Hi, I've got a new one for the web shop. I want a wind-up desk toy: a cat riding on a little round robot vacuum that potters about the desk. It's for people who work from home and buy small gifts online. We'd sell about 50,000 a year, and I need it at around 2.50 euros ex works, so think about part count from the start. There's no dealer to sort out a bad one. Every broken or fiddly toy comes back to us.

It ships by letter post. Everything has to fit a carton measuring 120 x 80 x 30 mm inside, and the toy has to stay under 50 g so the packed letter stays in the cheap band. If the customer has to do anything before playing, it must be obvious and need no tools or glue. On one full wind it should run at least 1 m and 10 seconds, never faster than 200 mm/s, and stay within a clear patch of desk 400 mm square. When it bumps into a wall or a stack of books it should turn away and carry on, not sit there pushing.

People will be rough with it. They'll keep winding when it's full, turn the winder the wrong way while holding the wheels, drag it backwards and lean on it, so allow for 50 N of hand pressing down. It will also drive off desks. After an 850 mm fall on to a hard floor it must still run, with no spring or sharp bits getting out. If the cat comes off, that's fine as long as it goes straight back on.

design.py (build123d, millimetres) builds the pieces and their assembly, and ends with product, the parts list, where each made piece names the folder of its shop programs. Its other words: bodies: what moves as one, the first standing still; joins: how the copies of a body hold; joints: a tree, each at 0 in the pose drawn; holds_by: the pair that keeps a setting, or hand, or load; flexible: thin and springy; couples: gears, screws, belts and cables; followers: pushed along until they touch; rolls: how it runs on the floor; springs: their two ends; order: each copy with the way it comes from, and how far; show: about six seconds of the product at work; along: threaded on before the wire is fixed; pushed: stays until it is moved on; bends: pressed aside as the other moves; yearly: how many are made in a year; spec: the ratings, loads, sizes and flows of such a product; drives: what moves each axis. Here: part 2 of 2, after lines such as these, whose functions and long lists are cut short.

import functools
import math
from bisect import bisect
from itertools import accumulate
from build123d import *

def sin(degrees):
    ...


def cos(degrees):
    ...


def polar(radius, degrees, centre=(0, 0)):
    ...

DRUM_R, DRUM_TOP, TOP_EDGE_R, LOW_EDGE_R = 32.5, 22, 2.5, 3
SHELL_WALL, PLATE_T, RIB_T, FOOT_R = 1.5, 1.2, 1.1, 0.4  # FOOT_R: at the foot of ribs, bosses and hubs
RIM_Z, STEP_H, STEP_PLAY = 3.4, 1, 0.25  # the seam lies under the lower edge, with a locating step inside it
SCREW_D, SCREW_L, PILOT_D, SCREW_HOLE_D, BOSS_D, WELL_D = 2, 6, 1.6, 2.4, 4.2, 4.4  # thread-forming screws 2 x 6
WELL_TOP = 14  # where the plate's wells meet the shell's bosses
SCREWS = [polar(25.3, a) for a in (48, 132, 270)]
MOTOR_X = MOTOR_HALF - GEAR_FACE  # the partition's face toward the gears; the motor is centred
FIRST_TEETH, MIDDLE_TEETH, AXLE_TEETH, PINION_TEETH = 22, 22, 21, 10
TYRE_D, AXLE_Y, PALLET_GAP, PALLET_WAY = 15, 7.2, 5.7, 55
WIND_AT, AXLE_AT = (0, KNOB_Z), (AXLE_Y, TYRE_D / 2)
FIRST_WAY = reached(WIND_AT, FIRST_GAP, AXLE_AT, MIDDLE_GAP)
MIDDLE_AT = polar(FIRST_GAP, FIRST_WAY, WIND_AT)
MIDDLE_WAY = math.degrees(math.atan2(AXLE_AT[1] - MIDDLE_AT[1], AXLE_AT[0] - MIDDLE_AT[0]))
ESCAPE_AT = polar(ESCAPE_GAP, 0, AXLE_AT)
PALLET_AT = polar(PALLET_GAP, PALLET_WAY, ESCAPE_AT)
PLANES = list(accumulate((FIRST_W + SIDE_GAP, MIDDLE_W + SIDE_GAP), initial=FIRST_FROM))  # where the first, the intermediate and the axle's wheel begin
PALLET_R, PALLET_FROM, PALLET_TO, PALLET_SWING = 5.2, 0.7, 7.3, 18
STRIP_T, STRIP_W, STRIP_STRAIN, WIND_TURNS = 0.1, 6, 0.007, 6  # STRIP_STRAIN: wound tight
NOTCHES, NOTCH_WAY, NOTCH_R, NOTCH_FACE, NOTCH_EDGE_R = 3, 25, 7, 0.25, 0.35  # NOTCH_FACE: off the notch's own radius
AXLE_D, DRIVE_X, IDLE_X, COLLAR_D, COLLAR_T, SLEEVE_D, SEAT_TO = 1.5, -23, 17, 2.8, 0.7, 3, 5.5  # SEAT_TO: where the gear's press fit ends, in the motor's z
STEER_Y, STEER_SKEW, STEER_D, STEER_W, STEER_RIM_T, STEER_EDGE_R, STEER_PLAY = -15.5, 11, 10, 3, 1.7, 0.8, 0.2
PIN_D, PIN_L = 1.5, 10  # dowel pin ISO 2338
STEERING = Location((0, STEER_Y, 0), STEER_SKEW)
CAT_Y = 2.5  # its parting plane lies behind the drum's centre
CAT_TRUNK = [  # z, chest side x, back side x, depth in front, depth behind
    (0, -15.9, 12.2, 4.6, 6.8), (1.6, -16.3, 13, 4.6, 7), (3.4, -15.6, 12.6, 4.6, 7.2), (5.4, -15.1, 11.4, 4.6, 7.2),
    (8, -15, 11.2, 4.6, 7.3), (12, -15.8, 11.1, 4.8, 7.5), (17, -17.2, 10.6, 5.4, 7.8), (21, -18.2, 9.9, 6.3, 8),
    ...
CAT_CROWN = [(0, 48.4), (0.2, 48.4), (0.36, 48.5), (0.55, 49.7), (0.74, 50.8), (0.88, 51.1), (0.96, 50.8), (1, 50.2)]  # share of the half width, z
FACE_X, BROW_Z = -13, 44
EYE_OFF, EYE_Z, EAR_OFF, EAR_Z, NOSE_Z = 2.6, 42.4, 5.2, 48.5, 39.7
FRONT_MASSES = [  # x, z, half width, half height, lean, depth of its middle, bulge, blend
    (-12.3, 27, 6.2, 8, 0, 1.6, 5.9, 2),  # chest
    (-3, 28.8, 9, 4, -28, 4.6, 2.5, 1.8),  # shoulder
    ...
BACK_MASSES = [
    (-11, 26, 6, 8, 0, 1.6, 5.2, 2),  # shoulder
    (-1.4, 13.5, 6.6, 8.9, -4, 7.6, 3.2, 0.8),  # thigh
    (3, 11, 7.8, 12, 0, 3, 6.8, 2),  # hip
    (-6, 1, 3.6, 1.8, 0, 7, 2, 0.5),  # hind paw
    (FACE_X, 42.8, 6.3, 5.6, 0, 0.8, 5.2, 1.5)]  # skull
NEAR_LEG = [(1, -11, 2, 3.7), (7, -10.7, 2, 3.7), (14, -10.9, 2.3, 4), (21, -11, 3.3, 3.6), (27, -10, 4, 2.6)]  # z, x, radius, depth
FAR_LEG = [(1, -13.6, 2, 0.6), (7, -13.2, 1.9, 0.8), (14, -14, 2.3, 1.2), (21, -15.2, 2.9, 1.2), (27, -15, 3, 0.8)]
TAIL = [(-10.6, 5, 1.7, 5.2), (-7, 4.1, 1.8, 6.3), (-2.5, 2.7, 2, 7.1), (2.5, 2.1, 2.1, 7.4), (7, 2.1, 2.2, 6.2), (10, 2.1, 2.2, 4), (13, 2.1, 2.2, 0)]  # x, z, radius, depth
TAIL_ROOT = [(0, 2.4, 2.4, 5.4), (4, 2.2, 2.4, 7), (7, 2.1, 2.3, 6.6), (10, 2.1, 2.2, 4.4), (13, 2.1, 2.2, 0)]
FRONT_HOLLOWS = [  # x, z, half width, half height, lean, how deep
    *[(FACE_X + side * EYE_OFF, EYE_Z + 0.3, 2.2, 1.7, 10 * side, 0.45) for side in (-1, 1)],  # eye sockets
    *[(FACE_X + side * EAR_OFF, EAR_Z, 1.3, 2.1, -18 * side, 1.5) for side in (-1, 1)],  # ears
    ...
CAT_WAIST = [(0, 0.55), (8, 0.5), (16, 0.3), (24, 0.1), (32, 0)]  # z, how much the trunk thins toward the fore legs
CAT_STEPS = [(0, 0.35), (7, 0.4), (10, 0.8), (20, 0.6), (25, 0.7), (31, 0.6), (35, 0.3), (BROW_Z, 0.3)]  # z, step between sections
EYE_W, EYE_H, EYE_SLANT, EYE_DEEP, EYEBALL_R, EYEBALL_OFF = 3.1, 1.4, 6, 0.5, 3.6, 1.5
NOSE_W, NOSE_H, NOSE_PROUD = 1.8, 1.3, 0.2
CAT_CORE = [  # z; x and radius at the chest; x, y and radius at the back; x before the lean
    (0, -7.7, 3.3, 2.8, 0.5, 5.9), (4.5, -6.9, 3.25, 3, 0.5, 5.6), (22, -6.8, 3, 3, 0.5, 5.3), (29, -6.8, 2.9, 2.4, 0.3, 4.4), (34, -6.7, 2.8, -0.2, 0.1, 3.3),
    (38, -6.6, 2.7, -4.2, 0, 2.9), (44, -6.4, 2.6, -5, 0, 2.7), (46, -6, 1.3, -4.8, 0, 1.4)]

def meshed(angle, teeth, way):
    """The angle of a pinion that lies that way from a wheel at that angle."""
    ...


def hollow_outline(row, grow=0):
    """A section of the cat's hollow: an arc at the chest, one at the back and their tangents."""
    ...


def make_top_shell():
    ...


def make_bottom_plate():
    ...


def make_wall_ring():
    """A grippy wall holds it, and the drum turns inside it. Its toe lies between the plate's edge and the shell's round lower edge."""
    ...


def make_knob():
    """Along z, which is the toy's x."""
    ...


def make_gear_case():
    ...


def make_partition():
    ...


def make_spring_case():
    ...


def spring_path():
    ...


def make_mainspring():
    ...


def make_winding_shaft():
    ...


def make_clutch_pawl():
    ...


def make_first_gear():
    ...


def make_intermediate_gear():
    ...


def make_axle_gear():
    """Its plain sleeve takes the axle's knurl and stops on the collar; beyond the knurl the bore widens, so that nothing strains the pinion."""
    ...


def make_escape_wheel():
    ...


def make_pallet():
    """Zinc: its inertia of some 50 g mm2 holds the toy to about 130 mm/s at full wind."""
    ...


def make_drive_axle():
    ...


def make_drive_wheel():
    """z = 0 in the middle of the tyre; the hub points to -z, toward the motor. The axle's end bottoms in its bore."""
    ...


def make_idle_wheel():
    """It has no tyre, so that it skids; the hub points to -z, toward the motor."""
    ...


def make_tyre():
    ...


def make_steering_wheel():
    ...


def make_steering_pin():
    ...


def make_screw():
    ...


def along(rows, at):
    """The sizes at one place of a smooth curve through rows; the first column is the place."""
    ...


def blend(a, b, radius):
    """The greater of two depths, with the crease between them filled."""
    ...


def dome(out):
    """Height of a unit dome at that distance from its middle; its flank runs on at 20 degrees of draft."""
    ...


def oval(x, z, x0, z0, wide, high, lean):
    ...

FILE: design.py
def limb(rows, run, across):
    """Depth of a round leg or tail, with round ends."""
    middle, radius, depth = along(rows, run)
    past = max(rows[0][0] - run, run - rows[-1][0], 0)
    return depth + radius * dome(math.hypot(across - middle, past) / radius)


def cat_depth(x, z, across, below_crown, front):
    """How far the skin stands from the parting plane; across runs from -1 at the chest to 1 at the back."""
    width = math.sqrt(max(1 - across * across, 0))
    depth = along(CAT_TRUNK, z)[2 if front else 3] * width * (1 + along(CAT_WAIST, z)[0] * across ** 3)
    for *place, middle, bulge, radius in FRONT_MASSES if front else BACK_MASSES:
        depth = blend(depth, middle + bulge * dome(oval(x, z, *place)), radius)
    depth = blend(depth, limb(FAR_LEG, z, x), 0.4)
    depth = blend(depth, limb(TAIL if front else TAIL_ROOT, x, z), 0.4)
    if front:
        depth = blend(depth, limb(NEAR_LEG, z, x), along([(12, 0.4), (20, 0.6), (25, 1.5)], z)[0])
        for *place, deep in FRONT_HOLLOWS:
            depth -= deep * max(1 - oval(x, z, *place) ** 2, 0) ** 2
    for room in (18 * width, 3 * math.sqrt(below_crown) + below_crown ** 2 / 4):  # all forms round off into the outline
        depth = depth * room / (depth ** 4 + room ** 4 + 1e-12) ** 0.25
    return depth


def cat_section(z, rise, count=72):
    """One section, front and back. Above the brow it bends up into the ears, by the share rise."""
    sides, knots = ([], []), [0] * 3 + list(range(count - 1)) + [count - 2] * 3
    for k in range(count + 1):
        across = -cos(180 * k / count)
        crown = along(CAT_CROWN, abs(across))[0]
        height = z + rise * (crown - z)
        left, right = along(CAT_TRUNK, height)[:2]
        x = (left + right + across * (right - left)) / 2
        for points, way in zip(sides, (-1, 1)):
            points.append((x, way * cat_depth(x, height, across, crown - height, way < 0), height))
    return Wire([Edge.make_bspline(points, knots, 3) for points in (sides[0], sides[1][::-1])])


@functools.cache
def cat_skin():
    """The figure as one solid, lofted from its seat to the tips of its ears."""
    levels = [0]
    while levels[-1] < BROW_Z - 0.3:
        levels.append(levels[-1] + along(CAT_STEPS, levels[-1])[0])
    sections = [cat_section(z, 0) for z in levels] + [cat_section(levels[-1], sin(a)) for a in range(4, 90, 4)]
    front, back = sections[-1].edges()
    ridge = Face.make_surface_from_curves(front, back.reversed(True))
    return Solid(Shell([*Shell.make_loft(sections).faces(), Face(sections[0]), ridge])).fix()


def face_depth(off, z):
    """Depth of the face at that distance from its middle line."""
    left, right = along(CAT_TRUNK, z)[:2]
    return cat_depth(FACE_X + off, z, (2 * (FACE_X + off) - left - right) / (right - left), CAT_CROWN[0][1] - z, True)


def cat_core():
    """The hollow: it narrows all the way up along the core's lean, and its mouth straight upward too."""
    with BuildPart() as core:
        loft([hollow_outline(row) for row in CAT_CORE], ruled=True)
    return core.part


@functools.cache
def cat_figure():
    """The skin with its eyes and nose."""
    eyeball_depth = face_depth(EYE_OFF, EYE_Z) - EYE_DEEP - math.sqrt(EYEBALL_R ** 2 - (EYE_OFF - EYEBALL_OFF) ** 2)
    with BuildPart() as figure:
        add(cat_skin())
        for side in (-1, 1):
            with BuildPart(mode=Mode.SUBTRACT):  # the lids, opened down to the eyeball
                with BuildSketch(Plane.XZ.offset(eyeball_depth + 1)):
                    with BuildLine(Location((FACE_X + side * EYE_OFF, EYE_Z), side * EYE_SLANT)):
                        ThreePointArc((-EYE_W / 2, 0), (0, 0.4 * EYE_H), (EYE_W / 2, 0))
                        ThreePointArc((EYE_W / 2, 0), (0, -0.6 * EYE_H), (-EYE_W / 2, 0))
                    make_face()
                    fillet(vertices(), EYE_H / 6)
                extrude(amount=2 * EYEBALL_R)
                with Locations((FACE_X + side * EYEBALL_OFF, -eyeball_depth, EYE_Z - EYE_H / 2)):
                    Sphere(EYEBALL_R, mode=Mode.SUBTRACT)
        with BuildSketch(Plane.XZ.offset(face_depth(0, NOSE_Z) + NOSE_PROUD)):
            with Locations((FACE_X, NOSE_Z)):
                Polygon((-NOSE_W / 2, NOSE_H / 2), (0, -NOSE_H / 2), (NOSE_W / 2, NOSE_H / 2), align=None)
            fillet(vertices(), NOSE_H / 6)
        extrude(amount=-NOSE_H, taper=-20)
    return figure.part


def make_cat():
    with BuildPart() as cat:
        add(cat_figure())
        add(cat_core(), mode=Mode.SUBTRACT)
    return cat.part


# ---- Assembly: as it stands run down ----
def in_motor(at=(0, 0), angle=0, x=MOTOR_X):
    """The place of a piece whose own z lies along the toy's x."""
    return Plane.YZ.offset(x).location * Location((*at, 0), angle)


def on_axis(at, x=0):
    return [x, *at]


MIDDLE_ANGLE = meshed(NOTCH_WAY, FIRST_TEETH, FIRST_WAY)
AXLE_ANGLE = meshed(MIDDLE_ANGLE, MIDDLE_TEETH, MIDDLE_WAY)
ESCAPE_ANGLE = meshed(AXLE_ANGLE, AXLE_TEETH, 0)
PALLET_ANGLE = 10  # between two of the star's points
WINDER = in_motor(WIND_AT, NOTCH_WAY)  # the spring's outer hook lies in a notch

if __name__ == "__main__":
    screw = make_screw()
    drive_place = in_motor(AXLE_AT, 0, DRIVE_X) * Rot(180, 0, 0)
    steering_place = STEERING * in_motor((0, STEER_D / 2), 0, 0)
    assembly = Compound(children=[
        Location() * make_bottom_plate(),  # Bottom plate-1
        Location() * make_top_shell(),  # Top shell-1
        Location() * make_wall_ring(),  # Wall ring-1
        Location((0, CAT_Y, DRUM_TOP)) * make_cat(),  # Cat-1
        in_motor(WIND_AT, 0, 0) * make_knob(),  # Knob-1
        in_motor() * make_gear_case(),  # Gear case-1
        in_motor() * make_partition(),  # Partition-1
        in_motor() * make_spring_case(),  # Spring case-1
        WINDER * make_mainspring(),  # Mainspring-1
        WINDER * make_winding_shaft(),  # Winding shaft-1
        WINDER * make_clutch_pawl(),  # Clutch pawl-1
        WINDER * make_first_gear(),  # First gear-1
        in_motor(MIDDLE_AT, MIDDLE_ANGLE) * make_intermediate_gear(),  # Intermediate gear-1
        in_motor(AXLE_AT, AXLE_ANGLE) * make_axle_gear(),  # Axle gear-1
        in_motor(ESCAPE_AT, ESCAPE_ANGLE) * make_escape_wheel(),  # Escape wheel-1
        in_motor(PALLET_AT, PALLET_WAY - 90 + PALLET_ANGLE) * make_pallet(),  # Pallet-1
        in_motor(AXLE_AT, 0, 0) * make_drive_axle(),  # Drive axle-1
        drive_place * make_drive_wheel(),  # Drive wheel-1
        drive_place * make_tyre(),  # Tyre-1
        in_motor(AXLE_AT, 0, IDLE_X) * make_idle_wheel(),  # Idle wheel-1
        steering_place * make_steering_wheel(),  # Steering wheel-1
        steering_place * Pos(0, 0, -PIN_L / 2) * make_steering_pin(),  # Steering pin-1
        *[Location((*at, WELL_TOP - PLATE_T), (180, 0, 0)) * screw for at in SCREWS],  # Screw
    ])

X, UP, DOWN, LEFT = [1, 0, 0], [0, 0, 1], [0, 0, -1], [-1, 0, 0]
FULL_WIND = 360 * WIND_TURNS
GEAR_PLASTIC = "#f0eee6 plastic"

product = {
    "name": "Wind-up toy",
    "yearly": 50000,
    "pieces": {
        "Bottom plate": {"folder": "bottom_plate", "material": "ABS", "finish": "#2b2a3c plastic"},
        "Top shell": {"folder": "top_shell", "material": "ABS", "finish": "#2b2a3c plastic"},
        "Wall ring": {"folder": "wall_ring", "material": "acetal (POM)", "finish": "#38383a plastic"},
        "Cat": {"folder": "cat", "material": "PVC", "finish": "#d46f1a plastic"},
        "Knob": {"folder": "knob", "material": "ABS", "finish": "#1e1e20 plastic"},
        "Gear case": {"folder": "gear_case", "material": "ABS", "finish": "#38383a plastic"},
        "Partition": {"folder": "partition", "material": "ABS", "finish": "#c9ccd0 plastic"},
        "Spring case": {"folder": "spring_case", "material": "ABS", "finish": "#38383a plastic"},
        "Mainspring": {"folder": "mainspring", "material": "spring steel", "finish": "spring steel", "flexible": True},
        "Winding shaft": {"folder": "winding_shaft", "material": "bolt steel 23MnB4", "finish": "nickel"},
        "Clutch pawl": {"folder": "clutch_pawl", "material": "acetal (POM)", "finish": "#d8c890 plastic", "flexible": True},
        "First gear": {"folder": "first_gear", "material": "acetal (POM)", "finish": GEAR_PLASTIC},
        "Intermediate gear": {"folder": "intermediate_gear", "material": "PA6", "finish": GEAR_PLASTIC},
        "Axle gear": {"folder": "axle_gear", "material": "PA6", "finish": GEAR_PLASTIC},
        "Escape wheel": {"folder": "escape_wheel", "material": "acetal (POM)", "finish": GEAR_PLASTIC},
        "Pallet": {"folder": "pallet", "material": "zinc", "finish": "zinc"},
        "Drive axle": {"folder": "drive_axle", "material": "bolt steel 23MnB4", "finish": "nickel"},
        "Drive wheel": {"folder": "drive_wheel", "material": "acetal (POM)", "finish": "#38383a plastic"},
        "Idle wheel": {"folder": "idle_wheel", "material": "acetal (POM)", "finish": GEAR_PLASTIC},
        "Tyre": {"folder": "tyre", "material": "TPE", "finish": "black rubber"},
        "Steering wheel": {"folder": "steering_wheel", "material": "acetal (POM)", "finish": "#38383a plastic"},
        "Steering pin": {"bought": f"ISO2338 {PIN_D}x{PIN_L}"},
        "Screw": {"bought": f"TAPPING {SCREW_D}x{SCREW_L}"},
    },
    "bodies": {
        "drum": ["Bottom plate-1"],
        "first gear": ["First gear-1"],
        "winder": ["Winding shaft-1", "Clutch pawl-1", "Knob-1"],
        "intermediate gear": ["Intermediate gear-1"],
        "axle": ["Drive axle-1", "Axle gear-1", "Drive wheel-1", "Tyre-1"],
        "idle wheel": ["Idle wheel-1"],
        "escape wheel": ["Escape wheel-1"],
        "pallet": ["Pallet-1"],
        "steering wheel": ["Steering wheel-1"],
        "wall ring": ["Wall ring-1"],
    },
    "joins": [
        ["Cat-1", "Top shell-1", "press"],
        ["Spring case-1", "Gear case-1", "press"],
        ["Spring case-1", "Gear case-1", "snap"],
        ["Knob-1", "Winding shaft-1", "press"],
        ["Clutch pawl-1", "Winding shaft-1", "press"],
        ["Axle gear-1", "Drive axle-1", "press"],
        ["Drive wheel-1", "Drive axle-1", "press"],
        ["Tyre-1", "Drive wheel-1", "press"],  # the tyre is stretched into its groove, and is drawn as moulded
    ],
    "joints": [
        # Both hinges are endless: past WIND_TURNS the spring's outer hook slips, and behind run down its inner one. The ratchet turns one way only
        {"name": "run", "type": "hinge", "on": "drum", "moves": "first gear", "at": on_axis(WIND_AT, MOTOR_X + PLANES[1]), "axis": X},
        {"name": "wind", "type": "hinge", "on": "first gear", "moves": "winder", "at": on_axis(WIND_AT, MOTOR_X + PLANES[1]), "axis": X, "holds_by": ["Clutch pawl-1", "First gear-1"]},
        {"name": "intermediate", "type": "hinge", "on": "drum", "moves": "intermediate gear", "at": on_axis(MIDDLE_AT), "axis": X},
        {"name": "axle", "type": "hinge", "on": "drum", "moves": "axle", "at": on_axis(AXLE_AT, DRIVE_X), "axis": X},
        {"name": "idle wheel", "type": "hinge", "on": "drum", "moves": "idle wheel", "at": on_axis(AXLE_AT, IDLE_X), "axis": X},
        {"name": "escape", "type": "hinge", "on": "drum", "moves": "escape wheel", "at": on_axis(ESCAPE_AT), "axis": X},
        # The star stops the pallet: PALLET_SWING is the most that it leaves either way
        {"name": "pallet", "type": "hinge", "on": "drum", "moves": "pallet", "at": on_axis(PALLET_AT), "axis": X, "range": [-PALLET_SWING - PALLET_ANGLE, PALLET_SWING - PALLET_ANGLE]},
        {"name": "steering wheel", "type": "hinge", "on": "drum", "moves": "steering wheel", "at": [0, STEER_Y, STEER_D / 2], "axis": [*polar(1, STEER_SKEW), 0]},
        {"name": "wall ring", "type": "hinge", "on": "drum", "moves": "wall ring", "at": [0, 0, RIM_Z], "axis": UP},
    ],
    "couples": [  # the power flows the other way, from the first gear to the escape wheel, which only sets the pace
        {"follows": "axle", "drive": "escape", "ratio": -PINION_TEETH / AXLE_TEETH, "between": ["Axle gear-1", "Escape wheel-1"]},
        {"follows": "intermediate", "drive": "axle", "ratio": -PINION_TEETH / MIDDLE_TEETH, "between": ["Intermediate gear-1", "Axle gear-1"]},
        {"follows": "run", "drive": "intermediate", "ratio": -PINION_TEETH / FIRST_TEETH, "between": ["First gear-1", "Intermediate gear-1"]},
    ],
    # There are no cells, cables or boards. The motor is the mainspring in its case: it pulls on a notch of the chamber and turns the
    # first gear through the pawls, with the rated torque at half wind and the peak when tight
    "drives": [{"joint": "run", "by": ["Spring case-1", "First gear-1"], "rated": 0.008, "peak": 0.014, "speed": 230}],
    "followers": [{"joint": "pallet", "between": ["Pallet-1", "Escape wheel-1"], "pushed": True}],
    "bends": [["Clutch pawl-1", "First gear-1"]],  # each arm gives 0.3 inward as a tooth passes
    "springs": [{"copy": "Mainspring-1", "from": ["drum", (WINDER * Pos(spring_path()[-1] @ 1)).position], "to": ["winder", (WINDER * Pos(spring_path()[0] @ 0)).position]}],
    "rolls": {"along": [0, -1, 0], "wheels": [["axle", "Tyre-1"], ["idle wheel", "Idle wheel-1"], ["steering wheel", "Steering wheel-1"]], "driven_by": "axle"},
    "order": [
        {"group": "axle", "steps": [{"put": ["Drive axle-1"]}, {"put": ["Axle gear-1"], "from": X, "travel": 25}]},
        {"group": "drive wheel", "steps": [{"put": ["Drive wheel-1"]}, {"put": ["Tyre-1"], "from": LEFT, "travel": 8}]},
        {"group": "winder", "steps": [{"put": ["Winding shaft-1"]}, {"put": ["Clutch pawl-1"], "from": LEFT, "travel": 10}]},
        # The spring is pushed out of the coiler's sleeve into its chamber, and greased. Both hooks find their seats at the first turn of the knob.
        {"group": "spring", "steps": [{"put": ["Spring case-1"]}, {"put": ["Mainspring-1"], "from": X, "travel": 20}]},
        {"group": "motor", "steps": [
            {"put": ["Gear case-1"]},
            {"put": ["@axle"], "from": LEFT, "travel": 30},
            {"put": ["Intermediate gear-1"], "from": LEFT, "travel": 40},
            {"put": ["Escape wheel-1"], "from": LEFT, "travel": 40},
            {"put": ["Pallet-1"], "from": LEFT, "travel": 40},
            {"put": ["First gear-1"], "from": LEFT, "travel": 40},  # pivots and teeth are greased
            {"put": ["@winder"], "from": LEFT, "travel": 65},
            {"put": ["Partition-1"], "from": LEFT, "travel": 25},
            {"put": ["@spring"], "from": LEFT, "travel": 30},
            {"put": ["@drive wheel"], "from": LEFT, "travel": 15},
            {"put": ["Idle wheel-1"], "from": X, "travel": 35},
            {"put": ["Knob-1"], "from": X, "travel": 12}]},  # with the bare shaft held in a collet
        {"group": "steering", "steps": [{"put": ["Steering wheel-1"]}, {"put": ["Steering pin-1"], "from": [*polar(1, STEER_SKEW), 0], "travel": 12}]},
        {"put": ["Bottom plate-1"]},
        {"put": ["Wall ring-1"], "from": UP, "travel": 20},
        {"put": ["@steering"], "from": UP, "travel": 20},
        {"put": ["@motor"], "from": UP, "travel": 20},
        {"put": ["Top shell-1"], "from": UP, "travel": 25},
        {"put": ["Screw-1", "Screw-2", "Screw-3"], "from": DOWN, "travel": 22},
        {"put": ["Cat-1"], "from": UP, "travel": 10},  # by the buyer
    ],
    "show": [{"move": {"wind": -FULL_WIND}, "seconds": 2.5}, {"move": {"escape": -3000}, "seconds": 4, "steady": True}],
    "spec": {"grams": 47, "drop_mm": 850},
}
